We need a six-axis robot arm for optical measuring cells. Our dealers build the cells and look after them: the arm stands on a pedestal and carries a 3D scanner round castings and car parts. Plan on 3,000 a year. We're a specialist robot maker. Our adjustable boring head stops at 100 mm, and we can't grind gear flanks.

It has to carry 20 kg at 1811 mm, measured from the base's turning axis to the wrist centre. The scanner weighs about 10 kg, with its centre some 100 mm from its own mounting face, and bolts on with four M6 on a 124 mm circle. Other tools go up to 20 kg, centred within 50 mm of the tool face and 50 mm of its axis. I want 150 degrees a second at the three big joints and 300 at the three wrist joints, even when they move together. The base must turn 300 degrees in all, the wrist bend 120 each way and the tool spin 240 each way. The scanner's power and data leads mustn't hang outside the forearm or wrist, where they catch on parts. It should come back to a taught point within 0.1 mm.

The pedestal has four M16 holes on a 290 mm square. The dealers' hoists limit us to 300 kg with the scanner on. Drives and controls sit in a separate cabinet that gives 200 V servo power. The cells are indoors, with dust and some oil mist. Every joint must hold when power fails, and base, shoulder and elbow need hard stops. A dealer's fitter must be able to top up lubricant and change any motor with the arm still on its pedestal.

The designer's answer:

**What loads each joint**

The worst pose is straight out and level. With estimated link masses of 57 kg (upper arm), 26 (elbow), 17 (forearm) and 6 (wrist head), the moment about the shoulder is 57×0.38 + 26×0.90 + 17×1.44 + 6×1.70 + 20×1.81 = 116 kg·m, or 1,140 N·m. About the elbow the same sum gives 390 N·m.

At the wrist, a 20 kg tool sits 100 + 50 mm ahead of the bending axis and 50 mm to one side: 20×9.81×√(0.15² + 0.05²) = 31 N·m. The scanner on a 90 mm adapter gives nearly the same: 10×9.81×0.29 = 28 N·m.

**Reaching 1811 mm with a clear path for the leads**

The shoulder is 150 mm ahead of the base axis, the upper arm is 790 mm long, and the forearm runs 835 mm to the wrist centre, 250 mm above the elbow. Stretched out: 150 + 790 + √(250² + 835²) = 1,811.6 mm.

| Choice | Alternative | Why it loses |
|---|---|---|
| Forearm 250 mm above the elbow axis | Forearm axis through the elbow | The 90 mm square elbow motor would lie across the lead's path |
| Wrist carried on one side | Fork | The beam reaches 133 mm from the axis; two make 266 mm and enclose the hose |
| Wrist motors in the forearm, beside the hose | Motors behind the elbow, driving through nested tubes | The tubes would take up room in the 62 mm spindle bore that the leads need |
| Base motor 125 mm off its axis | Motor on the axis | It would close the cable passage |

**Torque and speed at six joints**

J1 to J3 get cycloidal reducers with their own main bearings. J4 to J6 get a 27:36 spur pair and a hypoid set, whose pinion can lie beside the hose while the ring surrounds a hollow joint or a cross shaft. J6 adds a pair of mitre gears. I take 80% efficiency for cycloidal drives and 60% for hypoid ones.

| Joint | Ratio | Needed, N·m | Rated / peak, N·m | Top speed, °/s |
|---|---|---|---|---|
| J1 | 133 | acceleration only | 980 / 2,450 | 195 |
| J2 | 152 | 1,140 | 1,320 / 3,300 | 175 |
| J3 | 159 | 390 | 500 / 1,250 | 180 |
| J4 | 80 | 43 | 52 / 150 | 360 |
| J5 | 80 | 43 | 72 / 150 | 360 |
| J6 | 60 | 10 | 38 / 110 | 550 |

J2, for example, gives 11 N·m × 152 × 0.8 = 1,338 N·m. J4's need includes about 12 N·m for the lopsided forearm and wrist. J5's includes about 2 N·m for the wrist head and J6's 10, which the mitre gears pass back, so J5 has the larger wrist motor.

J2 turns its motor at 175/6 × 152 = 4,430 rpm, under the limit of 4,500. J6's motor also follows J5. With both at 300°/s it runs at 600/6 × 60 = 6,000 rpm, exactly its limit, so J5 and J6 can't both use their top speeds in the adverse direction.

**Holding the links together**

Eighteen M10 hold the upper arm to its reducer. At 50 kN each and a friction of 0.15 they hold 0.15×50×(12×72 + 6×55) = 8,950 N·m, against 3,300 at peak torque and an estimated 6,600 in an emergency stop. At its waist the arm is about 120 × 88 mm with 9 mm walls. As a plain box, that sees some 31 MPa at J2's peak.

J4 turns in a preloaded pair of 100 × 125 × 13 bearings. J5 and J6 each use one crossed roller bearing, which takes tilt in 13 mm of length.

**Gears without ground flanks**

The spur gears are finish-hobbed, then case-hardened, with backlash cut in to allow for it. Mitre and hypoid gears are bought as lapped pairs. Shims set their meshes, so the castings needn't hold those distances to hundredths. The mitre pair's 0.03 mm of backlash is 2.6 minutes of arc at the tool.

**Stopping a stretched arm**

The arm's inertia about J1 is about 185 kg·m², so at 195°/s it holds ½×185×3.4² = 1.1 kJ. A steel dog under the turret meets a 20 mm pin in the foot, 137 mm off the axis. Peak torque puts 2,450/0.137 = 17.9 kN on it. With the load at the pin's top edge, 65 mm below the dog's seat, its 33 × 20 mm root goes fully plastic at 345×20×33²/4 ÷ 65 = 29 kN, so it stands the drive but bends in an overrun, and is then replaced.

J2 and J3 strike rubber-sleeved steel posts. Each post's 28 mm spigot sits in a bored socket and takes the sideways blow; its M10 only holds it down. Going back, the upper arm lands on a rubber buffer, 40 mm across and 222 mm behind J2's axis. Peak torque puts 3,300/0.222 = 15 kN on it, or 12 MPa, which is too much for rubber: a steel stop must take that load.

**Pieces at 3,000 a year**

| Pieces | Material | Process and what it asks |
|---|---|---|
| Foot, turret, upper arm | ductile iron | sand casting with cores; 1.2° draft, 3 mm stock on machined faces |
| Elbow, forearm, wrist housing, wrist head | aluminium A356, T6 | gravity die with sand cores, then milling |
| Forearm and wrist covers | aluminium A356 | gravity die, faced |
| Turret and elbow covers | PC-ABS V0 | injection moulding; 3 mm walls, edges that close on each other lean 3.5° |
| Spur gears | 16MnCr5 | turning, hobbing, hardening; bores and seats ground |
| Spindle, hub, shaft, flange | 42CrMo4 | turning, hardening, grinding |
| Brackets, motor box, cable cover, clamp rings | sheet and plate steel | laser cutting, with bends where needed |
| Motor plates | aluminium 6061-T6 | milling from flat bar |

Iron goes below the elbow, where its mass costs less torque; from the elbow housing on, the castings are aluminium. The turret's 210, 186 and 110 mm pilots are ground, as the boring head can't reach them. The elbow housing's 118 mm reducer pilot and 125 mm bearing seat are beyond it too; whether a fixed boring bar or a lathe finishes them has to be settled before release.

**Bought parts**

Motors with brake and encoder, reducers, hypoid and mitre gears, bearings, seals, sockets and the scanner are bought. J1 and J2 share one motor, which leaves dealers one spare fewer to stock.

**Leads through six turning joints**

The harness rises through a 54 mm guard tube in J1, loops beside the shoulder, climbs the upper arm under a steel channel and swings round to the elbow. The scanner's leads then run in a hose through J4, the forearm and the wrist. A swivel ring at the tool lets the hose stay untwisted while the loose wires inside twist: 470° over 900 mm, or 520° a metre. J5 draws slack from a loop behind the elbow. Motor plugs are sealed, because the rooms round the motors are open to dust and mist.

**Building and servicing it**

The base reducer goes under the turret, and both onto the foot. Shoulder drive, upper arm, elbow reducer, elbow housing, elbow motor and forearm follow, then the motors of J4 to J6. The wrist is built and shimmed on the bench, then bolted on. The harness goes in before the covers close.

Grease and oil ports can be reached from outside or with a cover off. The J5 and J6 motors share a plate whose screws lie behind the wrist, so to take that plate out the fitter first drains and unbolts the wrist.

**Check against the brief**

| Target | Verdict |
|---|---|
| 20 kg at 1811 mm | met on rated torque, using estimated link masses; J2 has about 15% in hand up to 3,000 motor rpm, or 118°/s, and faster moves at full stretch draw on peak torque |
| 150 and 300°/s | met: 175 at the slowest big joint; J5 and J6 together reach 300 only at the J6 motor's speed limit, with no margin |
| Travel 300°, ±120°, ±240° | partly missed: the joints turn 340°, ±145° and ±270°, but at some turns of the tool the scanner's leads, which stand out 250 mm from the tool's axis, meet the forearm near 113° of bend, and the scanner itself near 122°. Angled plugs must lay these leads close to the scanner's back; whether they then clear the forearm at 120° has to be worked out |
| Leads inside forearm and wrist | met in the forearm; partly missed at the wrist, where the hose crosses in the open beside the housing; hose life to be tested, once its tight bends are dealt with. A smooth, removable guard on the wrist housing must cover the hose there; its room beside the swinging wrist head has to be worked out, and may cost some of the bend beyond 120° |
| Repeat within 0.1 mm | to be tested |
| 300 kg with scanner | met: 260 kg, estimated |
| Pedestal, scanner screws, 200 V | met: four 18 mm holes for M16 on a 290 mm square, four M6 on a 124 mm circle, 200 V motors |
| Dust and oil mist | to be tested |
| Hold on power failure | all six motors have brakes that close without power; their holding torque is to be tested |
| Hard stops | partly missed: fitted on J1 and J3 both ways, but on J2 only going forward, as the rubber buffer behind it can't bear peak torque; crash energy to be tested |
| Lubrication and motor changes on the pedestal | met with the links propped, as the brakes are in the motors; the wrist motors' plate needs the wrist off. Before the J2 or J3 motor comes out, all that the joint carries, up to 126 kg with the tool, must hang in slings from the dealer's hoist, or it falls; so must the tool before a motor of J4 to J6 comes out. The service manual says both, ahead of the steps for each motor |

The weakest spot is the hose. At the ends of the wrist's travel I estimate bends of 37 to 40 mm radius, against the 45 mm it is meant for, so it is a wearing part, and as drawn it is overbent. It needs a hose made for 37 mm, or J5's travel cut back from 145° towards the 120° asked for; the bend radius at 120° has to be worked out first.

**Open points**

The model that follows doesn't yet have these, and all of them hold up its release:

- hose guard at the wrist
- angled plugs on the scanner
- a hose made for its tightest bends, or less travel at J5
- a steel stop behind the upper arm
- a settled way to finish the elbow housing's 118 and 125 mm bores

design.py (build123d, millimetres) builds the pieces and their assembly, and ends with product, the parts list, where each made piece names the folder of its shop programs. Its other words: bodies: what moves as one, the first standing still; joins: how the copies of a body hold; joints: a tree, each at 0 in the pose drawn; couples: gears, screws, belts and cables; order: each copy with the way it comes from, and how far; show: about six seconds of the product at work; stands: false if it is held, hung or bolted down; mounted: what a wall, door or bench holds; part_of: the larger machine; yearly: how many are made in a year; spec: the ratings, loads, sizes and flows of such a product; drives: what moves each axis; tools: tool points with their payload; harnesses: wires and cables with their ends, holds and runs, cut to length; tolerances: datums, sizes and fits that matter, by piece. Part 1 of 5:

FILE: design.py
"""Six-axis hollow-wrist industrial arm, 20 kg at 1811 mm, carrying an optical scanner."""
import math
from collections import defaultdict, namedtuple
from functools import cache

from build123d import *


# ---------------------------------------------------------------- axes
# Each link has its own frame: x forward, y to the left, z up, with the upper arm upright and the forearm level.
SHOULDER = (150, 525)
UPPER_ARM, ELBOW_RISE, FOREARM, FLANGE = 790, 250, 835, 100
POSE = (-56, -8.5, -61, 10, -34, -80)
FRONT = -90  # the way the foot faces: the middle of J1's travel
# J5 and J6 have the travel of this arm with a hose through its wrist. The scanner is kept off the forearm, like any tool, by the cell's program.
TRAVEL = ((FRONT - 170, FRONT + 170), (-100, 160), (-85, 215), (-200, 200), (-145, 145), (-270, 270))
SPEED = (195, 175, 180, 360, 360, 550)
CENTRE, ROLL, BEND = (0, 0), (0, ELBOW_RISE), (FOREARM, 0)

# ---------------------------------------------------------------- shop standards
DRAFT = math.tan(math.radians(1.2))
SHUT_OFF = math.tan(math.radians(3.5))  # the lean of an edge along which the two halves of a mould or die close on each other
STOCK = 3  # on cast faces that are machined
PLAY = 0.04  # comes off a spigot or journal that slips in
WIDE = 0.1  # more play in a large pilot that centres no gear; those that do are H7, and in the turret ground where no boring head reaches
GRIP, CUP_GRIP = 0.025, 0.05  # interference of a thin ring on a ground m5 journal, and of a cup in its bore
WARM_GRIP = 0.03  # of a thin ring in an N7 bore in aluminium, which grows by as much when it runs warm
SLOT_PLAY = (1.5, 0.03)  # of a pin in its slot, along it and across it
DOWEL_ZONE = 0.02  # position of the reamed holes of two dowels that go into round holes on both sides
SHRINK, SMALL_SHRINK = 0.05, 0.035  # interference of a keyed gear that is warmed and pressed onto its ground seat
SHIM = 0.5  # nominal: the fitter measures, and picks each shim, in steps of 0.01, to set a mesh or to make up a bearing's width
NIP = 0.15  # a clamped ring stands so far proud of its seat: more than one ring's tolerance; a pair, which strays more, is shimmed to it
LEAD_IN = 0.5
SHEET, BRACKET, SLAB = 2, 3, 5  # the three thicknesses of laser-cut steel
SHELL, COVER_GAP = 3, 1.2  # moulded covers, and their room over a lip as cast
GASKET, SQUEEZED = 0.5, 0.8  # flat rubber, and the share of its thickness that is left when it is clamped
CORD, CORD_GROOVE = 2, (2.7, 1.6)  # O-rings, squeezed by a fifth
Thread = namedtuple("Thread", "pitch clearance head key")
METRIC = {3: Thread(0.5, 3.4, 5.5, 2.5), 4: Thread(0.7, 4.5, 7, 3), 5: Thread(0.8, 5.5, 8.5, 4), 6: Thread(1, 6.6, 10, 5),
          8: Thread(1.25, 9, 13, 6), 10: Thread(1.5, 11, 16, 8), 12: Thread(1.75, 13.5, 18, 10), 16: Thread(2, 18, 24, 14)}
WAYS = {"+X": Vector(1, 0, 0), "-X": Vector(-1, 0, 0), "+Y": Vector(0, 1, 0), "-Y": Vector(0, -1, 0), "+Z": Vector(0, 0, 1), "-Z": Vector(0, 0, -1)}
CUT, KEEP = Mode.SUBTRACT, Mode.INTERSECT


# ---------------------------------------------------------------- sketches and features
def spot(axis, at, u=0, v=0):
    """The point at that place along an axis; u and v are the other two coordinates, in the order x, y, z."""
    return Vector({"X": (at, u, v), "Y": (u, at, v), "Z": (u, v, at)}[axis[-1]])


def on(way, at, point=CENTRE, spin=0):
    """A place whose z points that way."""
    return Plane(spot(way, at, *point), x_dir=(0, 1, 0) if way[1] == "X" else (1, 0, 0), z_dir=WAYS[way]).location * Rot(0, 0, spin)


def polar(radius, angles, centre=CENTRE):
    return [(centre[0] + radius * math.cos(math.radians(a)), centre[1] + radius * math.sin(math.radians(a))) for a in angles]


def circle_of(count, diameter, start=0, centre=CENTRE):
    return polar(diameter / 2, [start + 360 * k / count for k in range(count)], centre)


def shifted(points, by):
    return [(u + by[0], v + by[1], *r) for u, v, *r in points]


def oblong(u0, u1, v0, v1, radius=0):
    return [(u0, v0, radius), (u1, v0, radius), (u1, v1, radius), (u0, v1, radius)]


def mirrored(points):
    """The points, and then their images on the other side of v = 0."""
    return [*points, *((u, -v, *r) for u, v, *r in reversed(points))]


def corners(points, inset=0):
    """Corners (u, v, radius) moved inward by inset: one point for a sharp corner, three along the arc of a round one."""
    flat = [complex(*p[:2]) for p in points]
    hand = math.copysign(1, sum((a.conjugate() * b).imag for a, b in zip(flat, flat[1:] + flat[:1])))
    found = []
    for before, here, after, point in zip(flat[-1:] + flat[:-1], flat, flat[1:] + flat[:1], points):
        come, go = (here - before) / abs(here - before), (after - here) / abs(after - here)
        turn = math.atan2((go / come).imag, (go / come).real)
        left, side = 1j * (come + go) / abs(come + go), math.copysign(1, turn)
        here += left * hand * inset / math.cos(turn / 2)
        radius = max(point[2] - inset * hand * side, 0.5) if point[2:] and point[2] else 0
        reach = radius * abs(math.tan(turn / 2))
        arc = [here - come * reach, here + left * side * radius * (1 / math.cos(turn / 2) - 1), here + go * reach] if radius else [here]
        found.append([(p.real, p.imag) for p in arc])
    return found


def outline(axis, at, points, inset=0):
    """A sketch of lines and corner radii, square to an axis."""
    arcs = [[spot(axis, at, *p) for p in arc] for arc in corners(points, inset)]
    edges = []
    for arc, following in zip(arcs, arcs[1:] + arcs[:1]):
        edges += [Edge.make_three_point_arc(*arc)] if len(arc) == 3 else []
        edges.append(Edge.make_line(arc[-1], following[0]))
    return Face(Wire(edges))


def pad(axis, points, start, end, mode=Mode.ADD):
    """Extrudes an outline along an axis."""
    extrude(outline(axis, start, points), abs(end - start), dir=spot(axis, end - start).normalized(), mode=mode)


def drafted(axis, points, parting, *stations, inset=0, draft=DRAFT, mode=Mode.ADD):
    """Lofts an outline with draft away from the parting. A station is a place, or (place, further inset) at a bevelled edge."""
    rows = [s if isinstance(s, tuple) else (s, 0) for s in stations]
    loft([outline(axis, at, points, inset + more + abs(at - parting) * draft) for at, more in rows], ruled=True, mode=mode)


def turned(section, axis="Z", centre=CENTRE, mode=Mode.ADD):
    """Revolves a half section of corners (diameter, place along the axis, radius)."""
    sketch = on("+" + axis[-1], 0, centre) * outline("Y", 0, [(d / 2, *rest) for d, *rest in section])
    revolve(sketch, Axis(spot(axis, 0, *centre), spot(axis, 1)), mode=mode)


def tube(outside, inside, start, end):
    return [(inside, start), (outside, start), (outside, end), (inside, end)]


def stepped(start, outside, inside=(), edge=LEAD_IN):
    """The half section of a turned piece from its steps (diameter, end), with a lead-in on each outer corner."""
    def side(steps):
        return [p for (d, end), begin in zip(steps, [start] + [s[1] for s in steps]) for p in ((d, begin), (d, end))]

    loop, section = side(outside) + side(inside or [(0, outside[-1][1])])[::-1], []
    for a, b, c in zip(loop[-1:] + loop[:-1], loop, loop[1:] + loop[:1]):
        come, go = complex((b[0] - a[0]) / 2, b[1] - a[1]), complex((c[0] - b[0]) / 2, c[1] - b[1])
        if b[0] and (go / come).imag > 0 and min(abs(come), abs(go)) > 2 * edge:
            section += [(b[0] + 2 * w.real, b[1] + w.imag) for w in (-edge * come / abs(come), edge * go / abs(go))]
        else:
            section.append(b)
    return section


def boss(way, points, diameter, root, top, taper=0.1, mode=Mode.ADD):
    """Round cast bosses that widen toward their root."""
    for point in points:
        turned([(0, root), (diameter + 2 * taper * abs(top - root), root), (diameter, top, 1.5), (0, top)], way, point, mode)


def faired(rows, count):
    """Rows at even steps of their first size, on curves that pass through the given rows without overshooting them."""
    rates = [[(v - u) / (b[0] - a[0]) for u, v in zip(a, b)] for a, b in zip(rows, rows[1:])]
    slopes = [rates[0], *([2 * p * q / (p + q) if p * q > 0 else 0 for p, q in zip(a, b)] for a, b in zip(rates, rates[1:])), rates[-1]]
    for n in range(count):
        at = rows[0][0] + (rows[-1][0] - rows[0][0]) * n / (count - 1)
        k = max(i for i in range(len(rows) - 1) if rows[i][0] <= at)
        h = rows[k + 1][0] - rows[k][0]
        t = (at - rows[k][0]) / h
        yield [(1 + 2 * t) * (1 - t) ** 2 * a + t * (1 - t) ** 2 * h * p + t * t * (3 - 2 * t) * b + t * t * (t - 1) * h * q
               for a, b, p, q in zip(rows[k], rows[k + 1], slopes[k], slopes[k + 1])]


# Machined features. way: the side that the tool comes from; top and floor: places along that axis.
Flat = namedtuple("Flat", "name way points top floor cutter", defaults=[20])  # a face or pocket within an outline
Bore = namedtuple("Bore", "name way points d top floor cored mouth island", defaults=[0, None, 0])  # a seat has a mouth, with a lead-in; an island stays
Holes = namedtuple("Holes", "name way points d top floor reamed tip", defaults=[False, 0.18])  # tip: the drill's point, per mm of its size
Taps = namedtuple("Taps", "name way points d top floor fine", defaults=[None])
Groove = namedtuple("Groove", "name way points d top floor")  # in a face, for an O-ring of that bore


def counterbored(name, way, points, d, top, seat, through):
    return [Bore(name + ", heads", way, points, METRIC[d].head + 0.5, top, seat), Holes(name, way, points, METRIC[d].clearance, seat, through)]


def dowel_holes(name, way, points, face):
    """Reamed for half of a dowel."""
    return Holes(name, way, points, DOWEL[0], face, face - sum(WAYS[way]) * (DOWEL[1] / 2 + 1.5), True)


def dowel_slot(name, way, centre, face):
    along, across = ((DOWEL[0] + play) / 2 for play in SLOT_PLAY)
    return Flat(name, way, shifted(oblong(-along, along, -across, across, 2), centre), face, dowel_holes(name, way, [centre], face).floor, 3)


def zero_notch(axis, way, centre, angle, radius, face, depth):
    """One of a pair across a joint: at that axis's zero a 5 mm gauge lies in both"""
    out = complex(*polar(1, [angle])[0])
    slot = [((p := complex(u, v) * out).real, p.imag, r) for u, v, r in oblong(radius, radius + 14, -2.5, 2.5, 2)]
    return Flat(axis + " zero notch", way, shifted(slot, centre), face, face - sum(WAYS[way]) * depth, 3)


def pitch_of(taps):
    return taps.fine or METRIC[taps.d].pitch


def drilled_depth(taps):
    return abs(taps.top - taps.floor) + 2 * pitch_of(taps)


def machine(features, frame=Location()):
    """Cuts a table of machined features from the part in hand."""
    for f in features:
        depth = abs(f.top - f.floor)
        if isinstance(f, Flat):
            extrude(frame * outline(f.way, f.floor, f.points), depth, dir=Plane(frame * on(f.way, 0)).z_dir, mode=CUT, clean=False)
            continue
        if isinstance(f, Taps):
            core, deep = f.d - pitch_of(f), drilled_depth(f)
            section = [(f.d, 0), (f.d, -depth), (core, -depth), (core, -deep), (0, -deep - 0.18 * core)]
        elif isinstance(f, Holes):
            section = [(f.d, 0), (f.d, -depth), (0, -depth - f.tip * f.d)]
        elif isinstance(f, Groove):
            section = tube(f.d + CORD + CORD_GROOVE[0], f.d + CORD - CORD_GROOVE[0], -depth, 0)
        elif f.island:
            section = tube(f.d, f.island, -depth, 0)
        elif f.mouth is None:
            section = [(f.d, 0), (f.d, -depth), (0, -depth)]
        else:
            sunk = abs(f.top - f.mouth)
            section = [(f.d + 2 * LEAD_IN, 0), *[(f.d + 2 * LEAD_IN, -sunk)] * (sunk > 0), (f.d, -sunk - LEAD_IN), (f.d, -depth), (0, -depth)]
        tool = Solid.revolve(outline("Y", 0, [(0, 0)] * (section[-1][0] == 0) + [(d / 2, z) for d, z in section]), 360, Axis.Z)
        with Locations(*[frame * on(f.way, f.top, p) for p in f.points]):
            add(tool, mode=CUT, clean=False)


# ================================================================ outer shapes of the links
# ---------------------------------------------------------------- foot
FOOT_HALF, FOOT_PLATE, FOOT_TOP, FOOT_BOLTS = 171.5, 28, 250, 290
FOOT_RIM, FOOT_PAD = 21, (66, 168.5)  # the plate between its corner pads, and how far these reach
FOOT_CONE = (358, 288)  # across, at the floor and at the top
PANEL_Y, PANEL_HALF = 178, 100  # the face for the connector plate
STOP_RADIUS, STOP_PIN, STOP_PIN_SUNK = 137, (20, 80), 60
STOP_PIN_AT = (0, -STOP_RADIUS)


@cache
def foot_body():
    square = oblong(-FOOT_HALF, FOOT_HALF, -FOOT_HALF, FOOT_HALF, 22)
    with BuildPart() as body:
        turned([(0, -STOCK), (FOOT_CONE[0], -STOCK), (FOOT_CONE[1], FOOT_TOP - 3, 10), (256, FOOT_TOP - 2), (250, FOOT_TOP + STOCK), (0, FOOT_TOP + STOCK)])
        drafted("Z", square, -STOCK, -STOCK, FOOT_TOP + 10, inset=5, mode=KEEP)
        drafted("Z", square, -STOCK, -STOCK, FOOT_RIM - 2, (FOOT_RIM, 2))
        for u, v in ((1, 1), (1, -1), (-1, 1), (-1, -1)):  # raised pads under the anchor screws
            drafted("Z", oblong(*(u * p for p in FOOT_PAD), *(v * p for p in FOOT_PAD), 19), -STOCK, FOOT_RIM - 4, FOOT_PLATE - 2, (FOOT_PLATE, 1.5))
        drafted("Z", oblong(-PANEL_HALF - 5, PANEL_HALF + 5, 40, PANEL_Y + 5.9, 12), -STOCK, -STOCK, 218, (224, 6))
        boss("+Z", [STOP_PIN_AT], 35, 140, FOOT_TOP + STOCK - 0.5, 0.03)
    return body.part


# ---------------------------------------------------------------- turret
DECK_Z, DECK_D, CLAMP_Z, PLATFORM_Z = 306, 290, 366, 384
TURRET_PARTING, SHOULDER_FACE, SEAM_Y, COVER_Y = -45, -62, 50, 242
COLUMN = [(30, 333, 0), (193, 333, 6), (193, 385, 20), (240, 470, 80), (240, 623, 52), (62, 623, 52), (52, 440, 60), (30, 380, 0)]
TURRET_COVER = [(-62, 393, 22), (195, 393, 26), (238, 470, 80), (238, 621, 42), (92, 621, 30), (54, 654, 26), (-32, 654, 26), (-62, 622, 26)]
TURRET_SEAM = [(0, 300), (102, 300), (102, 388), (SEAM_Y, 525), (SEAM_Y, 700), (0, 700)]  # y, z: the casting's side of the joint
HUMP_FILLET = 2  # inside the cover, round the slope in which its hump runs out
LIP = 20  # the casting reaches so far in under a cover
EYE_PADS = [SHOULDER[0] - 20, SHOULDER[0] + 22]
DOG_HALF, DOG_SEAT, DOG_HEAD = 51, 335, 22  # the J1 stop dog hangs through a notch in the back of the deck
REAR_BUFFER, REAR_BUFFER_AT, REAR_BUFFER_Z = (40, 20), (-72, -120), 391  # the upper arm lands on it just past -100 degrees
J2_PLUG, J2_PLUG_FACE = (-23, SHOULDER[1]), 50  # on the motor's side of the reducer


@cache
def turret_body():
    with BuildPart() as lip:
        drafted("Y", TURRET_COVER, SEAM_Y, SEAM_Y - 4, SEAM_Y, 130, inset=SHELL + COVER_GAP)
        pad("X", shifted(TURRET_SEAM, (LIP, 0)), -100, 260, KEEP)
        pad("Y", [(-100, 300), (150, 300), (150, 590), (100, 590), (100, 670), (-100, 670)], 0, 140, CUT)
    with BuildPart() as body:
        drafted("Y", COLUMN, TURRET_PARTING, (-58, 3), -55, TURRET_PARTING, 110)
        pad("X", [(-80, 300), *TURRET_SEAM[1:-1], (-80, 700)], 0, 260, KEEP)
        pad("Z", [(0, SEAM_Y - 1), (96, SEAM_Y - 1), (100, 120), (0, 120)], 300, 700, CUT)
        turned([(0, DECK_Z - STOCK), (DECK_D, DECK_Z - STOCK), (DECK_D - 2, 346, 6), (216, 374, 20), (0, 378)])
        drafted("Y", oblong(-63, 86, 316, PLATFORM_Z + 8, 10), TURRET_PARTING, (-62, 8), TURRET_PARTING, 194, (198, 4))  # motor platform
        drafted("Y", [(-62, 360, 0), (110, 360, 0), (110, 621, 0), *TURRET_COVER[4:]], SEAM_Y, (32, 6), 38, SEAM_Y, inset=0.3)  # web behind the cover
        add(lip.part)
        turned([(0, SHOULDER_FACE - STOCK), (231, SHOULDER_FACE - STOCK), (232, TURRET_PARTING), (231, -35, 6), (186, -22, 20), (160, 10), (0, 10)],
               "Y", SHOULDER)
        for x in EYE_PADS:
            drafted("Y", oblong(x - 14, x + 14, 600, 646, 3), TURRET_PARTING, -57, TURRET_PARTING, -24)
        drafted("Y", oblong(150, 192, 314, 362, 4), TURRET_PARTING, -78, TURRET_PARTING, -42)  # J2 stop lug
        drafted("Y", oblong(-18, 70, 338, CLAMP_Z + 5, 3), TURRET_PARTING, -123, -80)  # seat of the cable clamp
        pad("Z", [(36, -120), (44, -145, 3), (78, -131, 3), (80, -100)], DECK_Z - STOCK, 336)  # zero mark pad
        drafted("Y", oblong(-STOP_RADIUS - 15, -108, DECK_Z - STOCK - 1, DOG_SEAT + 5, 4), TURRET_PARTING, -DOG_HALF - 1, TURRET_PARTING, DOG_HALF + 1)
        drafted("Y", oblong(REAR_BUFFER_AT[0] - 23, REAR_BUFFER_AT[0] + 23, 312, REAR_BUFFER_Z + STOCK + 1, 3), TURRET_PARTING,
                (REAR_BUFFER_AT[1] - 22, 2), REAR_BUFFER_AT[1] - 20, TURRET_PARTING)
        boss("-X", [J2_PLUG], 20, 62, J2_PLUG_FACE - STOCK)
    return body.part


def shell_body(points, start, end, bevel, wall=0):
    """A moulded cover along y, or with wall the room in it; its closed end has a broad bevel with soft edges."""
    with BuildPart() as body:
        drafted("Y", points, start, start, end - bevel - 4 - wall / 2, (end - bevel + 2 - wall / 2, 2), (end - 2 - wall, bevel * 0.7),
                (end - wall, bevel * 0.7 + 4), inset=wall)
    return body.part


@cache
def turret_cover_body(wall=0):
    with BuildPart() as body:
        add(shell_body(TURRET_COVER, SEAM_Y, COVER_Y, 18, wall))
        pad("X", shifted([(166, 680), (244, 604), (260, 680)], (-wall * 0.7, -wall * 0.7)), -100, 120, CUT)  # the hump runs out
        if wall:
            slope = body.faces().sort_by(Axis((0, 0, 0), (0, 1, 1)))[-1]
            fillet(slope.edges(), HUMP_FILLET)
    return body.part


# ---------------------------------------------------------------- upper arm
ARM_PARTING, ARM_WALL, ARM_BACK = -128, 9, -205
HUB_D, HUB_RIM, HUB_SKIRT, TOP_HUB_D, TOP_HUB_FACE, TOP_HUB_RIM = 236, -185, -86, 170, -114, -168
# z, half width, inner face, start of the bevel, outer face, half width of the outer face
ARM_ROWS = [(20, 99, -104, -168, -182, 84), (100, 92, -97, -166, -204, 44), (200, 72, -103, -180, ARM_BACK, 34), (320, 62, -111, -184, ARM_BACK, 33),
            (520, 60, -117, -185, ARM_BACK, 33), (640, 63, -118, -184, ARM_BACK, 35), (715, 72, -118, -174, -204, 46), (790, 82, -118, -154, -166, 66)]
HUB_BOSS = (24, -148)  # round the middle grease plug: across, and its face
ARM_EARTH, ARM_EARTH_FACE = (14, 178), ARM_BACK - 2  # the other links are earthed by their motors' frames
BUFFER_AT, BUFFER_FACE, SPARE_STOP, SPARE_STOP_FACE = (0, 200), -80, (36, 208), -92
COVER_POSTS, POST_HALF, POST_Y = (208, 600), 28, -219


def arm_section(z, half, inner, bevel, outer, flat, wall=0):
    side = [(half - 1.5, inner, 6), (half, ARM_PARTING, 0), (half - 2, bevel, 12), (flat, outer, 8)]
    return outline("Z", z, side + [(-x, y, r) for x, y, r in reversed(side)], wall)


@cache
def arm_body():
    with BuildPart() as body:
        loft([arm_section(*row) for row in faired(ARM_ROWS, 20)])
        turned([(0, HUB_SKIRT + STOCK), (HUB_D - 2, HUB_SKIRT + STOCK), (HUB_D, ARM_PARTING), (HUB_D - 1, -134, 3), (208, -138, 6), (200, HUB_RIM, 8),
                (0, HUB_RIM)], "Y")
        turned([(0, TOP_HUB_FACE + STOCK), (TOP_HUB_D - 1, TOP_HUB_FACE + STOCK), (TOP_HUB_D, ARM_PARTING), (TOP_HUB_D - 3, TOP_HUB_RIM, 12),
                (0, TOP_HUB_RIM)], "Y", (0, UPPER_ARM))
        drafted("Y", oblong(-113, 113, -16, 16, 4), ARM_PARTING, -130, (-168, 2))  # clamping pads
        drafted("Y", [(-107, 10, 0), (107, 10, 0), (93, 92, 0), (-93, 92, 0)], ARM_PARTING, -129, -160, (-164, 3))  # ribs that run up from them
        drafted("Y", oblong(-33, 33, UPPER_ARM - 118, UPPER_ARM - 92, 5), ARM_PARTING, ARM_PARTING, (-90, 2))  # J3 stop lug
        boss("+Y", [BUFFER_AT], 44, -112, BUFFER_FACE + STOCK, 0.2)
        boss("+Y", [SPARE_STOP], 20, -112, SPARE_STOP_FACE, 0.2)
        boss("-Y", [ARM_EARTH], 14, ARM_BACK + 4, ARM_EARTH_FACE - STOCK)
        for z in COVER_POSTS:
            for side in (-1, 1):
                drafted("Y", oblong(side * 17, side * (POST_HALF + 2), z - 12, z + 12, 3), ARM_BACK, ARM_BACK + 5, POST_Y - 9)
        turned([(0, -142), (166, -142, 4), (172, -215), (0, -215)], "Y", mode=CUT)  # recess for the carrier screws
        boss("-Y", [CENTRE], HUB_BOSS[0], -140, HUB_BOSS[1] - 2)
        drafted("Y", oblong(-38, 38, UPPER_ARM - 76, UPPER_ARM + 52, 22), -215, -215, (-162, 5), mode=CUT)  # trough at the elbow
    return body.part


# ---------------------------------------------------------------- elbow
ELBOW_FACE, ELBOW_SEAM, SHELF_Z = -84, 30, 128
HEAD_REAR, HEAD_FRONT, NOSE, HEAD_HALF = 68, 158, 208, 91
LEDGE_Z, LEDGE_X, LEDGE_Y = 92, 188, 122
CHEEK = [(-88, -88, 86), (74, -88, 60), (LEDGE_X, 58, 10), (LEDGE_X, 116, 6), (84, 116, 6), (60, 94, 10), (-88, 94, 14)]
HOOD = [(-87, -40, 6), (74, -40, 6), (74, SHELF_Z, 6), (-56, SHELF_Z, 10), (-87, 96, 10)]
ELBOW_COVER = [(-72, -112, 44), (62, -112, 44), (62, 50, 40), (18, 114, 24), (-46, 114, 24), (-72, 82, 30)]
ELBOW_COVER_Y = (-20, 148)
SHELF_PADS = [(x, y) for x in (-36, 20) for y in (-28, 16)]
HEAD_PADS, HEAD_PLUG, SIDE_PLUG = [(122, -20), (122, 20)], (144, 0), (150, 276)
SIDE_PADS, STOP_AT = [(126, 216), (126, 270)], (95, 48)


def octagon(half, flat):
    """Round the J4 axis, ridged at top and bottom for draft."""
    side = [(flat, half - 1, 5), (half, flat, 5), (half, -flat, 5), (flat, 1 - half, 5)]
    return shifted([(0, half, 0), *side, (0, -half, 0), *((-y, z, r) for y, z, r in reversed(side))], ROLL)


@cache
def elbow_body():
    top = ELBOW_RISE + HEAD_HALF
    with BuildPart() as body:
        loft([outline("X", x, octagon(*size)) for x, size in ((HEAD_REAR - STOCK, (HEAD_HALF, 36)), (HEAD_FRONT, (HEAD_HALF, 36)),
                (NOSE + STOCK, (76, 31)))], ruled=True)
        drafted("Y", oblong(HEAD_REAR - STOCK - 0.5, 186, 100, 222, 5), 0, (-80, 3), -76, 0, 84, (HEAD_HALF - 3, 3))  # neck
        drafted("Y", oblong(HEAD_REAR, LEDGE_X + 5, LEDGE_Z - 5, 148, 8), 0, -70, 0, LEDGE_Y - 5, (LEDGE_Y, 5))  # ledge over the J4 motor
        drafted("Y", CHEEK, -62, ELBOW_FACE - STOCK, -62)
        low = [(-85, -38, 6), (72, -38, 6), (72, 92, 6), (-68, 92, 10), (-85, 76, 10)]
        loft([outline("Y", -82, low), outline("Y", -44, HOOD, 1), outline("Y", 0, HOOD),
              outline("Y", ELBOW_SEAM, [(-74, -39, 6), *HOOD[1:3], (-50, SHELF_Z, 10), (-74, 94, 10)], 1)], ruled=True)
        turned([(0, -70), (136, -70), (132, -31), (0, -31)], "Y")  # J3 motor boss
        drafted("Y", shifted(oblong(-34, 14, -14, 14, 10), STOP_AT), -62, -64, (-46, 1))  # for the stop post's thread
        boss("+Z", SHELF_PADS, 17, SHELF_Z - 6, SHELF_Z + 4)
        boss("+Z", [(x, -60) for x, _ in SHELF_PADS[::2]], 16, 96, 122)
        boss("+Z", [*HEAD_PADS, HEAD_PLUG], 17, top - 6, top + 4)
        for x, y in HEAD_PADS:  # ribs
            drafted("Z", oblong(HEAD_REAR + 12, x, y - 6.5, y + 6.5, 3), top - 6, top - 6, top + 1.5, (top + 3, 1.5))
        drafted("Y", oblong(118, 134, SIDE_PADS[0][1] - 9, SIDE_PADS[1][1] + 9, 5), 80, 80, HEAD_HALF + 2.5, (HEAD_HALF + 4, 1.5))  # strip beside the gallery
        boss("+Y", [SIDE_PLUG], 26, 70, HEAD_HALF + 9)
        drafted("Y", oblong(SIDE_PLUG[0] - 10, SIDE_PLUG[0] + 12, 140, SIDE_PLUG[1], 6), 0, 70, HEAD_HALF + 2, (HEAD_HALF + 6, 4))  # oil gallery
        drafted("Y", oblong(HEAD_REAR + 1, 116, 166, 240, 6), 0, 60, HEAD_HALF + 4)  # pad for the side plate
        drafted("Y", oblong(112, 150, 122, 180, 5), -95, -95, (-56, 2), mode=CUT)  # pocket in the neck
        drafted("Y", oblong(162, 200, 122, 190, 5), -95, -95, (-64, 2), mode=CUT)
    return body.part


# ---------------------------------------------------------------- forearm and wrist
NECK_X, WRIST_X, FORE_HALF, CROWN_Y = 211, 610, 68, -133
HATCH_Y, HATCH = -92, (345, 566)  # the seat of the side cover, and its ends
CROWN = [(-103, FORE_HALF, 7), (-118, 55, 30), (CROWN_Y + 1, 27, 50)]
NECK = [(66, 27, 6), (22, FORE_HALF, 6), (-25, FORE_HALF, 7), (-47, 50, 30), (-65, 26, 20)]
FORE_ROWS = [(NECK_X - STOCK, NECK), (252, NECK), (338, [(64, 25, 6), (16, FORE_HALF, 6), (-96, FORE_HALF, 7), (-106, 54, 30), (-114, 23, 40)]),
             (396, [(62, 24, 6), (13, FORE_HALF, 6), *CROWN]), (WRIST_X + STOCK, [(56, 20, 6), (0, FORE_HALF, 6), *CROWN])]
WRIST_FLANGE, WRIST_PARTING, KNUCKLE_D, KNUCKLE_FACE = 626, -95, 146, -60
LID_TIP, LID_ANGLE = 728, 14  # the wrist cover's slanted seat
LID = Pos(LID_TIP, CROWN_Y, 0) * Rot(0, 0, LID_ANGLE) * on("-Y", 0)
RING_D, RING_REAR, RING_FRONT, HEAD_FACE = 116, 24, 70, -56


def fore_section(x, side, inset=0):
    """Ridged at the parting, z = 0, for draft."""
    return outline("X", x, [(side[0][0] + 1, 0, 0), *side, (side[-1][0] - 1, 0, 0), *mirrored(side)[len(side):]], inset)


@cache
def forearm_skin():
    with BuildPart() as body:
        loft([fore_section(*row) for row in FORE_ROWS], ruled=True)
        drafted("Z", [(574, 80), (598, -24, 6), (640, -24), (640, 80)], 0, (-80, -3.4), 0, (80, -3.4), mode=CUT)  # slanted mouth of the hose channel
        drafted("Z", oblong(NECK_X - STOCK + 0.1, WRIST_X + STOCK - 0.1, -150, 90), 0, -70, 0, 70, mode=KEEP)
    return body.part


@cache
def wrist_skin():
    beam = [(-76, 42, 4), (-88, 51, 1.5), (-89, FORE_HALF - 0.5, 2), (WRIST_PARTING, FORE_HALF + 0.2, 0), *CROWN]
    with BuildPart() as body:
        extrude(fore_section(WRIST_X - STOCK, beam), FOREARM - WRIST_X, dir=(1, 0, 0))
        drafted("Y", oblong(WRIST_X - STOCK, 900, -90, 90), WRIST_PARTING, -140, WRIST_PARTING, -60, mode=KEEP)
        drafted("Y", oblong(WRIST_X - STOCK, WRIST_FLANGE + STOCK, -FORE_HALF, FORE_HALF, 3), WRIST_PARTING, WRIST_PARTING, -27)
        for z in (-38, 38):  # gussets on both sides of the hose
            loft([outline("Y", y, oblong(WRIST_X + 4, x, z - half, z + half, 3)) for y, x, half in ((-86, 745, 11), (-29, WRIST_FLANGE + 4, 6))])
        turned([(0, KNUCKLE_FACE + STOCK), (130, KNUCKLE_FACE + STOCK), (KNUCKLE_D - 1, -80, 12), (KNUCKLE_D, WRIST_PARTING),
                (KNUCKLE_D - 3, -108, 10), (94, CROWN_Y - 1, 5), (0, CROWN_Y - 1)], "Y", BEND)
    return body.part


@cache
def head_body():
    with BuildPart() as body:
        turned([(0, RING_REAR - STOCK), (RING_D - 17, RING_REAR - STOCK), (RING_D, RING_REAR + 6, 4), (RING_D, RING_FRONT + 5), (0, RING_FRONT + 5)], "X")
        turned([(0, HEAD_FACE - 5), (RING_D - 1, HEAD_FACE - 5), (RING_D - 1, -38, 4), (RING_D - 42, -22), (0, -22)], "Y")
        drafted("Z", oblong(-90, RING_REAR - 2.5, -23, 90, 3), 0, (-70, -3), 0, (70, -3), mode=CUT)
        loft([fore_section(x, [(y, half - 14, 4), (y - 12, half, 4), (HEAD_FACE - 6, half, 0)])
              for x, half, y in ((0, 55, -30), (RING_REAR + 8, 56, -6), (RING_FRONT + 6, 52, -6))], ruled=True)
        drafted("Z", oblong(-70, RING_FRONT + 3.8, HEAD_FACE - 3.8, 70), 0, -70, 0, 70, mode=KEEP)
    return body.part


# ================================================================ drives and turned pieces
# ---------------------------------------------------------------- gears, keys, bearings and seals
Gear = namedtuple("Gear", "module teeth shift backlash", defaults=[0, 0.03])  # backlash: in modules, off each gear
J1_PINION, CENTRE_WHEEL, CENTRE_SUN, J1_CRANK = Gear(2, 27), Gear(2, 98), Gear(1.75, 48), Gear(1.75, 33)
J2_SUN, J2_CRANK, J3_SUN, J3_CRANK = Gear(1.25, 15, 0.3), Gear(1.25, 54, -0.3), Gear(0.8, 15, 0.3), Gear(0.8, 54, -0.3)
# The wrist's spur pairs run free until their centres close by 0.14; reamed dowels, pilots and bearing seats hold them within 0.09.
SPUR_PINION, SPUR_WHEEL, MITRE = Gear(1, 27, backlash=0.05), Gear(1, 36, backlash=0.05), Gear(2.5, 32)
PRESSURE_ANGLE = 20
MITRE_BACKLASH = 0.03  # mm in the lapped pair: 2.6 minutes of arc at the flange
Key = namedtuple("Key", "width height length proud chamfer")  # DIN 6885 A; proud: above the shaft
KEY_8, KEY_5, KEY_4 = Key(8, 7, 20, 3, 0.3), Key(5, 5, 16, 2, 0.3), Key(4, 4, 10, 1.5, 0.2)
LONG_KEY_4, KEY_ROOM = KEY_4._replace(length=16), 0.3
Ring = namedtuple("Ring", "bore outside width")
CENTRE_BEARING, J4_BEARING, J5_BEARING, J6_BEARING = Ring(75, 95, 10), Ring(100, 125, 13), Ring(70, 100, 13), Ring(60, 90, 13)
FIXED_BEARING, LOOSE_BEARING, CROSS_BEARING = Ring(12, 37, 12), Ring(20, 26, 12), Ring(25, 42, 12)
J1_SEAL, J4_SEAL, SEAL_70, J5_SEAL, J6_SEAL = Ring(60, 75, 8), Ring(110, 130, 8), Ring(70, 85, 8), Ring(105, 120, 7), Ring(50, 58, 4)
WASHERS = {4: Ring(4.3, 15, 2), 6: Ring(6.4, 30, 3)}
SHIMS = {"Pinion": Ring(12, 18, SHIM), "Cross": Ring(25, 32, SHIM), "Mitre": Ring(55, 68, SHIM),
         "Pinion seat": Ring(30, 36.9, SHIM), "J4 seat": Ring(117, 124.9, SHIM), "J4 journal": Ring(100.1, 107, SHIM), "J5 journal": Ring(70.1, 80, SHIM)}
CONE_SPACER = Ring(25, 32, 3)  # picked to preload the cross shaft's two bearings
HARD_WASHERS = {4: Ring(4.3, 8, 0.5), 6: Ring(6.4, 12, 1.6), 8: Ring(8.4, 15, 1.6), 10: Ring(10.5, 16, 1.6), 16: Ring(17, 30, 3)}
BONDED_SEALS = {"Heavy bonded seal": Ring(10.5, 20, 3), "Small bonded seal": Ring(4.5, 7, 1)}
SEMS_LENGTHS = {4: 20, 6: 30, 8: 65, 10: 40}  # screws that come with their hard washer captive
COVER_PAD, DOWEL = Ring(5.5, 12, 1.5), (5, 12)


def apart(a, b):
    return a.module * (a.teeth + b.teeth) / 2


def tip_diameter(gear):
    return gear.module * (gear.teeth + 2 + 2 * gear.shift)


def flank(gear):
    """(radius, half angle of the tooth) from root to tip."""
    m, z, x, backlash = gear
    alpha = math.radians(PRESSURE_ANGLE)
    base, root, tip = m * z / 2 * math.cos(alpha), m * (z / 2 - 1.25 + x), tip_diameter(gear) / 2
    half = (math.pi / 2 + 2 * x * math.tan(alpha) - backlash) / z + math.tan(alpha) - alpha
    low = max(base, root)
    radii = [root] * (root < base) + [low, (low + tip) / 2, tip]
    return [(r, math.degrees(half - math.tan(a := math.acos(min(base / r, 1))) + a)) for r in radii]


def toothed(gear, z):
    """The sketch of a spur gear, with a tooth on +x."""
    edges, side, pitch = [], flank(gear), 360 / gear.teeth
    for k in range(gear.teeth):
        up, down, following = ([spot("Z", z, *polar(r, [n * pitch + hand * a])[0]) for r, a in side] for n, hand in ((k, -1), (k, 1), (k + 1, -1)))
        for run in (up, down):
            edges += [Edge.make_line(*run[:2])] * (len(run) == 4) + [Edge.make_three_point_arc(*run[-3:])]
        edges += [Edge.make_line(up[-1], down[-1]), Edge.make_line(down[0], following[0])]
    return Face(Wire(edges))


def cut_teeth(gear, start, end):
    gaps = Face(Wire.make_circle(tip_diameter(gear) / 2 + 1, Plane.XY.offset(start)))
    extrude(gaps, end - start, dir=(0, 0, 1), mode=CUT)
    extrude(toothed(gear, start), end - start, dir=(0, 0, 1))


def keyway(key, bore, start, end, corner=0):
    pad("Z", oblong(0, bore / 2 + key.proud + KEY_ROOM, -key.width / 2, key.width / 2, corner), start, end, CUT)


def keyseat(key, shaft, middle):
    with BuildSketch(Plane.YZ.offset(shaft / 2 + key.proud - key.height), mode=Mode.PRIVATE) as sketch:
        with Locations((0, middle)):
            SlotOverall(key.length, key.width, rotation=90)
    extrude(sketch.sketch, key.height, mode=CUT)


def make_key(key):
    with BuildPart() as part:
        with BuildSketch():
            SlotOverall(key.length, key.width)
        extrude(amount=key.height)
        chamfer(part.faces().filter_by(Axis.Z).edges(), key.chamfer)
    return part.part


def make_ring(ring, edge=0.3):
    bore, outside, width = ring
    with BuildPart() as part:
        turned(stepped(0, [(outside, width)], [(bore, width)], edge) if edge else tube(outside, bore, 0, width))
    return part.part


def make_race(bearing, inner, share=0.32):
    """One ring of a bearing; the row of balls or rollers is drawn with the inner ring, and runs in the outer one."""
    split = bearing.bore + share * (bearing.outside - bearing.bore) + 0.03 * (not inner)
    middle, size = bearing.width / 2, (bearing.outside - bearing.bore) / 6
    with BuildPart() as part:
        add(make_ring(bearing._replace(outside=split) if inner else bearing._replace(bore=split)))
        turned([(split, middle - size), (split + 2 * size, middle), (split, middle + size), (split - 1, middle)], mode=Mode.ADD if inner else CUT)
    return part.part


def make_seal(seal):
    d, outside, width = seal
    wall = (outside - d) / 4
    with BuildPart() as part:
        turned([(d + 1, 0), (outside, 0), (outside, width), (outside - wall, width), (outside - wall, 1.2), (d + 1 + wall, 1.2),
                (d + wall, width - 0.5), (d, width - 0.5), (d, width - 1.5)])
    return part.part


def make_o_ring(bore):
    with BuildPart() as part:
        cord = circle_of(8, CORD / math.cos(math.pi / 8), 22.5)  # an eight-sided section
        turned([(bore + CORD + 2 * r, z) for r, z in cord])
    return part.part


def cord_groove(bore, face, inward):
    turned(tube(bore + CORD + CORD_GROOVE[0], bore + CORD - CORD_GROOVE[0], face, face + inward * CORD_GROOVE[1]), mode=CUT)


def hexagon(flats):
    return circle_of(6, flats / math.cos(math.radians(30)))


def make_screw(d, length):
    """ISO 4762."""
    size = METRIC[d]
    with BuildPart() as part:
        turned(stepped(-length, [(d, 0), (size.head, d)], edge=d / 10))
        pad("Z", hexagon(size.key), 0.45 * d, d, CUT)
    return part.part


def make_sems_screw(d):
    """ISO 4762, with its captive washer."""
    with BuildPart() as part:
        add(make_screw(d, SEMS_LENGTHS[d]))
        turned(tube(HARD_WASHERS[d].outside, d - 1, -HARD_WASHERS[d].width, 0))
    return part.part


def make_button_screw(length):
    """ISO 7380 M5."""
    with BuildPart() as part:
        turned([(0, -length), (4, -length), (5, 0.5 - length), (5, 0), (9.5, 0), (9.5, 0.4), (6, 2.75, 3), (0, 2.75)])
        pad("Z", hexagon(3), 0.8, 3, CUT)
    return part.part


def make_plug():
    """DIN 908 M10x1, with its captive copper ring."""
    with BuildPart() as part:
        turned(stepped(-7, [(10, 1), (14, 4)]))
        turned(tube(14, 9, 0, 1))
        pad("Z", hexagon(5), -1, 4, CUT)
    return part.part


def make_nut(d, flats, height):
    with BuildPart() as part:
        pad("Z", hexagon(flats), 0, height)
        Hole(d / 2)
    return part.part


def make_dowel(d, length):
    with BuildPart() as part:
        turned(stepped(0, [(d, length)]))
    return part.part


def pin_slots(points, d, start, end):
    """Cuts radial slots from the part in hand: a pilot centres it, and its two pins only drive it."""
    with BuildSketch(Plane.XY.offset(start), mode=Mode.PRIVATE) as slots:
        for x, y in points:
            with Locations((x, y)):
                SlotOverall(d + SLOT_PLAY[0], d + SLOT_PLAY[1], rotation=math.degrees(math.atan2(y, x)))
    extrude(slots.sketch, end - start, mode=CUT)


# ---------------------------------------------------------------- servo motors with brake and encoder: flange on z = 0, shaft toward +z
Motor = namedtuple("Motor", "side body length cap pilot spigot circle screw flange shaft shoulder tip key end_screw cord plugs")
ROUND_PLUGS = {"M23 6": 28, "M17 6": 21, "M12 power 6": 18, "M12 12": 15, "M8 12": 11}  # sealed to IP67: thread and pins, and how wide each is
LARGE = Motor(130, 170, 215, 72, 110, 5, 145, 8, 12, 24, 10, 42, KEY_8, 6, 85, ("M23 6", "M12 12"))
MIDDLE = Motor(90, 128, 170, 56, 70, 3, 100, 6, 10, 14, 8, 32, KEY_5, 4, 55, ("M17 6", "M12 12"))
SMALL = Motor(56, 88, 112, 32, 40, 3, 63, 5, 9, 11, 18, 31, KEY_4, 4, None, ("M12 power 6", "M8 12"))
LONG = SMALL._replace(body=108, length=132)  # J5 also takes the torque of J6, through the mitre gears


def motor_screws(motor, centre=CENTRE):
    return circle_of(4, motor.circle, 45, centre)


def sockets(motor):
    """Mouths of the power and the encoder socket; z is the way out."""
    if motor is MIDDLE:
        return [on("+X", motor.cap / 2 + 3, (side * 11, -motor.body - 16)) for side in (-1, 1)]
    return [on("-Z", -motor.body - 1.5, (side * (motor.cap + ROUND_PLUGS[plug] + 2) / 2, 0)) for side, plug in zip((1, -1), motor.plugs)]


def make_stator(motor):
    half, notch = motor.side / 2, motor.circle / 8 ** 0.5 - METRIC[motor.screw].head / 2 - 1
    with BuildPart() as part:
        pad("Z", oblong(-half, half, -half, half, half / 5), -motor.body, 0)
        for u, v in ((1, 1), (1, -1), (-1, 1), (-1, -1)):
            pad("Z", oblong(u * notch, u * motor.side, v * notch, v * motor.side, 4), -motor.body, -motor.flange, CUT)
        turned(stepped(-motor.length, [(motor.cap, -motor.body + 3)], edge=2))
        turned(stepped(-1, [(motor.pilot - PLAY / 2, motor.spigot)]))
        for socket, plug in zip(sockets(motor), motor.plugs):
            with Locations(socket):
                Cylinder(ROUND_PLUGS[plug] / 2 - 1.5, 16, align=(Align.CENTER, Align.CENTER, Align.MAX))
        turned(stepped(3 - motor.body, [(motor.shaft + 5 + PLAY, 19 - motor.body), (half + 1, -14), (motor.shaft + 5 + PLAY, motor.spigot)],
                       edge=9e9), mode=CUT)
        machine([Holes("fixing holes", "+Z", motor_screws(motor), METRIC[motor.screw].clearance, 0, -motor.flange)])
        if motor.cord:
            cord_groove(motor.cord, motor.spigot, -1)
    return part.part


def shaft_tap(motor):
    return Taps("shaft end", "+Z", [CENTRE], motor.end_screw, motor.tip, motor.tip - 3 * motor.end_screw)


def make_rotor(motor):
    with BuildPart() as part:
        turned(stepped(4 - motor.body, [(motor.shaft + 5, 19.1 - motor.body), (motor.side / 2, -14.1), (motor.shaft + 5, motor.shoulder),
                                        (motor.shaft - 0.02, motor.tip)]))
        keyseat(motor.key, motor.shaft, (motor.shoulder + motor.tip) / 2)
        machine([shaft_tap(motor)])
    return part.part


# ---------------------------------------------------------------- cycloidal reducers
# The carrier's mounting face lies on z = 0 and the unit above it. The spur stage is drawn with its teeth, the two discs as one web of the case.
Reducer = namedtuple("Reducer", "carrier length hollow case_from case seat case_cord carrier_cord case_screws under_head carrier_screws sun crank cranks teeth_at pins")


def clusters(middles, *rows):
    return [p for middle in middles for radius, angles in rows for p in polar(radius, [middle + a for a in angles])]


J1_UNIT = Reducer(186, 68, [(60 + PLAY, 16), (71, 56), (86, 58), (CENTRE_BEARING.outside, 68)], 6, [(250, 60), (210, 66)], (60, -1), 212, 174,
                  (10, circle_of(14, 230)), 34, (12, clusters((30, 150, 270), (74, (-18, 0, 18)))), CENTRE_SUN, J1_CRANK, (90, 210, 330), (71, 81), 52)
J2_UNIT = Reducer(176, 62, [(42, 62)], 6, [(186, 30), (224, 52), (186, 63)], (52, -1), 187, 166,
                  (10, circle_of(16, 205)), 30, (10, clusters((30, 150, 270), (72, (-22.5, -7.5, 7.5, 22.5)),
                          (55, (-9, 9)))), J2_SUN, J2_CRANK, (90, 210, 330), (5, 17), 42)
J3_UNIT = Reducer(118, 53, [(20, 53)], 5, [(165, 33), (128, 53)], (33, -1), 130, 108,
                  (6, circle_of(16, 144)), 19, (10, clusters((0, 180), (47, (-25, 0, 25)))), J3_SUN, J3_CRANK, (90, 270), (2, 12), 44)
J2_DOWEL, SCREW_CORD = polar(40, [270]), 11  # it clocks the upper arm; an O-ring round each carrier screw keeps the grease in
J3_PINS, J3_PIN = polar(46, (48, 228)), (10, 24)  # the six carrier screws hold 1690 N m by friction; the pins back them up in an emergency stop
CRANK_D, ECCENTRIC_D, CRANK_REACH, DISCS = 18, 24, 34, (28, 44)


def crank_points(unit):
    return polar(apart(unit.sun, unit.crank), unit.cranks)


def crank_section(unit, room=0):
    """The crankshaft under its gear, with the eccentrics as one collar."""
    face, way = (unit.teeth_at[0], -1) if unit is J1_UNIT else (unit.teeth_at[1], 1)
    steps = [(0, 0), (CRANK_D + room, 0), (CRANK_D + room, 14 - room), (ECCENTRIC_D + room, 14 - room), (ECCENTRIC_D + room, CRANK_REACH + room),
             (0, CRANK_REACH + room)]
    return [(d, face + way * z) for d, z in steps]


def discs(unit, room=0):
    return tube(unit.carrier + 2, 2 * apart(unit.sun, unit.crank) + ECCENTRIC_D + 2 - 20 * room, DISCS[0] - room, DISCS[1] + room)


def carrier_taps(unit):
    return Taps("carrier screws", "-Z", unit.carrier_screws[1], unit.carrier_screws[0], 0, 20)


def make_reducer_case(unit):
    d, points = unit.case_screws
    with BuildPart() as part:
        turned(stepped(unit.case_from, [*unit.case[:-1], (unit.case[-1][0] - PLAY / 2, unit.case[-1][1])], [(unit.carrier + 0.02, unit.case[-1][1])]))
        turned(discs(unit))
        machine([Holes("case screws", "-Z", points, METRIC[d].clearance, unit.under_head, unit.seat[0]),
                 Bore("their heads", "-Z", points, METRIC[d].head + 1, 0, unit.under_head)])
        cord_groove(unit.case_cord, *unit.seat)
    return part.part


def make_reducer_carrier(unit):
    with BuildPart() as part:
        turned(stepped(0, [(unit.carrier - PLAY, unit.length)], unit.hollow))
        turned(discs(unit, PLAY), mode=CUT)
        for point in crank_points(unit):
            turned(crank_section(unit, PLAY), "Z", point, CUT)
        if unit is J1_UNIT:
            machine([Holes("grease way", "-Z", crank_points(unit)[:1], 8, 0, DISCS[1])])  # to the crank's bearings and the discs
        else:
            machine([Bore("gear pockets", "-Z", crank_points(unit), tip_diameter(unit.crank) + 2, 0, unit.teeth_at[1] + 2)])
        machine([carrier_taps(unit)])
        if unit is J2_UNIT:
            machine([dowel_holes("dowel hole", "-Z", J2_DOWEL, 0)])
        if unit is J3_UNIT:
            pin_slots(J3_PINS, J3_PIN[0], 0, J3_PIN[1] / 2 + 1)
        cord_groove(unit.carrier_cord, 0, 1)
    return part.part


def make_crank_gear(unit):
    with BuildPart() as part:
        extrude(toothed(unit.crank, unit.teeth_at[0]), unit.teeth_at[1] - unit.teeth_at[0], dir=(0, 0, 1))
        turned(crank_section(unit))
    return part.part


# ---------------------------------------------------------------- turned pieces, about z
# outside, inside: steps (diameter, end); teeth: (gear, from, to); keyway: (key, from, to); keyseats: (key, shaft, middle);
# groove, relief: (root diameter, from, to), outside and in the bore; threaded: it takes the ring nut
Turned = namedtuple("Turned", "start outside inside teeth keyway keyseats groove relief threaded cuts radial", defaults=[(), None, (), None, None, False, (), ()])
J1_SEAT, J1_ROOF, J1_TOP = 246, 222, 386  # z: carrier face, underside of the foot's top, top of the seal
J1_MOTOR = polar(apart(J1_PINION, CENTRE_WHEEL), [83])[0]
J2_SEAT, J2_MOTOR_Y, J2_HEADS, J3_SEAT, J3_MOTOR_Y, J3_HEADS = -114, 0, -139, -81, -34, -60  # y
TUBE_SCREWS = circle_of(4, 78, 45)

GUARD_TUBE = Turned(J1_ROOF - 5, [(92, J1_ROOF), (60 - PLAY, J1_TOP + 4)], [(54, J1_TOP + 4)], groove=(57, J1_SEAT + 6, J1_SEAT + 6 + CORD_GROOVE[0]),
                    cuts=[Holes("screw holes", "-Z", TUBE_SCREWS, 5.5, J1_ROOF - 5, J1_ROOF)])
# The spur gears' flanks are finish-hobbed before hardening and not ground after it
# The wheel is a piece of its own, so that the hob can run out of the small gear.
# The lower journal slips into the reducer's own bearing, which no anvil can back; the three crank gears balance their forces there.
WHEEL_BORE, WHEEL_HUB, SLIP_JOURNAL = 79, (25, 53), CENTRE_BEARING.bore - PLAY / 2
CENTRE_GEAR = Turned(0, [(SLIP_JOURNAL, 10), (WHEEL_BORE, 12), (tip_diameter(CENTRE_SUN), WHEEL_HUB[0]), (WHEEL_BORE + SHRINK, WHEEL_HUB[1]),
                         (CENTRE_BEARING.bore + GRIP, 63)],
                     [(64, 63)], [(CENTRE_SUN, 12, WHEEL_HUB[0])], keyseats=[(KEY_8, WHEEL_BORE, sum(WHEEL_HUB) / 2)])
J1_WHEEL = Turned(WHEEL_HUB[0], [(98, 39), (tip_diameter(CENTRE_WHEEL), 51)], [(WHEEL_BORE, 51)], [(CENTRE_WHEEL, 39, 51)], (KEY_8, WHEEL_HUB[0], 51))
CENTRE_GEAR_Z = J1_SEAT + J1_UNIT.length - CENTRE_BEARING.width
J1_GEAR = Turned(0, [(40, 17), (tip_diameter(J1_PINION), 33)], [(LARGE.shaft, 33)], [(J1_PINION, 17, 33)], (KEY_8, 0, 33))
# The two blind keyways run out into a relief, where the slotting broach drops its chips.
J2_GEAR = Turned(0, [(38, 41), (25, 70), (16, 86), (tip_diameter(J2_SUN), 100)], [(LARGE.shaft, 35), (6.6, 100)], [(J2_SUN, 86, 100)], (KEY_8, 0, 30),
                 relief=(31.5, 30, 35))
J3_GEAR = Turned(0, [(26, 30), (10, 40), (tip_diameter(J3_SUN), 52)], [(MIDDLE.shaft, 26), (4.5, 52)], [(J3_SUN, 40, 52)], (KEY_5, 0, 21),
                 relief=(19.5, 21, 26))

# The stops of J2 and J3 are struck from the side. A steel post takes the blow into a bored socket, and its screw only holds it down: good for
# about 100 kN in the upper arm and 75 kN in the elbow. The rubber sleeve softens a slow touch, and is renewed after a crash
POST_SOCKET, POST_D, POST_HEIGHT = (28, 16), 22, 21
STOP_POST = Turned(-POST_SOCKET[1], [(POST_SOCKET[0] - PLAY / 2, 0), (POST_D, POST_HEIGHT)], [(11, 9), (16.5, POST_HEIGHT)])
J2_BUFFER, J3_BUFFER = (Ring(POST_D + 0.1, d, POST_HEIGHT) for d in (38, 28))

# The spur stage and hypoid pinion that J4, J5 and J6 share, measured from the seat of the motor plate.
PLATE, WHEEL_AT, FIXED_AT = 8, 12, 44
MOTOR_PINION = Turned(0, [(tip_diameter(SPUR_PINION), 14)], [(SMALL.shaft, 14)], [(SPUR_PINION, 0, 14)], (KEY_4, 0, 14))
SHAFT_WHEEL = Turned(0, [(tip_diameter(SPUR_WHEEL), 12)], [(FIXED_BEARING.bore, 12)], [(SPUR_WHEEL, 0, 12)], (KEY_4, 0, 12))
SPACER = Turned(0, [(16.5, 20)], [(12.1, 20)])
FIXED_PAIR = 2 * FIXED_BEARING.width  # two 40 degree angular contact bearings, back to back, take the pinion's thrust
FIXED_SEAT = FIXED_PAIR + SHIM - NIP
# The head's pitch body, and from its axis to the ring's pitch face. Its teeth stand 1.3 proud: 18.6 across, which passes the needle bearing.
HYPOID_D, HYPOID_GAP = 16, 8.2
PINION_BODY, PINION_NECK, PINION_WAY = 24, 19, 30
Hypoid = namedtuple("Hypoid", "ratio loose_at head band")  # band: the ring's teeth lie between these diameters
J4_SET, J5_SET, J6_SET = Hypoid(60, 72, (92, 110), (108, 138)), Hypoid(60, 195, (221, 240), (76, 100)), Hypoid(45, 195, (228, 248), (62, 86))

# J4, along the elbow's x
J4_SHAFT = (137, 30)
J4_MOTOR = (J4_SHAFT[0], J4_SHAFT[1] + apart(SPUR_PINION, SPUR_WHEEL))
J4_BEARINGS, J4_CHAMBER, CABLE_ROOM, BULKHEAD_X, SPINDLE_END = 167, 152, 170, 122, 214
J4_SHOULDER = J4_BEARINGS + 2 * J4_BEARING.width + SHIM
J4_RING_X, J4_HEADS = J4_SHAFT[0] + HYPOID_GAP, 149
SPINDLE_SCREWS, J4_CLAMP_SCREWS, BULKHEAD_SCREWS = circle_of(8, 85, 22.5), circle_of(12, 135, 15), circle_of(6, 161, 30)
SPINDLE_DOWELS, RING_KEEPERS = circle_of(2, 85), circle_of(2, 85, 90)  # two screws hold ring gear and spindle together until the forearm is on
SPINDLE_CORDS = (70, 98)  # inside and outside the screws, whose holes are open to the oil
# The J4 and J5 ring gears are screwed down solid, each on a full-face shim that its pilot and dowels centre. A second shim, on the journal
# behind the bearing, is picked so that the gear pinches the inner rings by 0.01.
SPINDLE = Turned(110, [(SEAL_70.bore - PLAY, J4_BEARINGS), (J4_BEARING.bore + GRIP, J4_SHOULDER), (107, J4_SHOULDER + 1.5),
                       (J4_SEAL.bore - 2 * PLAY, SPINDLE_END)],
                 [(62, SPINDLE_END - 3), (66, SPINDLE_END)],
                 cuts=[Holes("screw holes", "+Z", SPINDLE_SCREWS, 6.6, SPINDLE_END, J4_BEARINGS),
                       *(Groove("O-ring groove", "+Z", [CENTRE], bore, SPINDLE_END, SPINDLE_END - CORD_GROOVE[1]) for bore in SPINDLE_CORDS),
                       dowel_holes("forearm dowels", "+Z", SPINDLE_DOWELS, SPINDLE_END), dowel_holes("ring gear dowels", "-Z", SPINDLE_DOWELS, J4_BEARINGS),
                       Taps("ring gear screws", "-Z", RING_KEEPERS, 6, J4_BEARINGS, J4_BEARINGS + 14)])
LINER = Turned(106, [(61.7, SPINDLE_END - 3), (65.7, SPINDLE_END - 0.2)], [(57, SPINDLE_END - 0.2)])  # the forearm shuts its collar in
BULKHEAD = Turned(112, [(CABLE_ROOM - 1, BULKHEAD_X - GASKET * SQUEEZED), (J4_CHAMBER - 3 * PLAY, BULKHEAD_X + 3)],
                  [(76, 116), (SEAL_70.outside, BULKHEAD_X + 3)],
                  cuts=[Holes("screw holes", "-Z", BULKHEAD_SCREWS, 4.5, 112, BULKHEAD_X)])

# J5, along the forearm's -y
# The pinion shafts of J5 and J6 lie in two planes, 5 apart, so that the teeth of each clear those of the other's ring by 2.6.
WRIST_SHAFTS, MOTOR_Z = [(-101.5, 25), (-106.5, -22)], 28.5
WRIST_MOTORS = [(y + math.sqrt(apart(SPUR_PINION, SPUR_WHEEL) ** 2 - (MOTOR_Z - abs(z)) ** 2), math.copysign(MOTOR_Z, z)) for y, z in WRIST_SHAFTS]
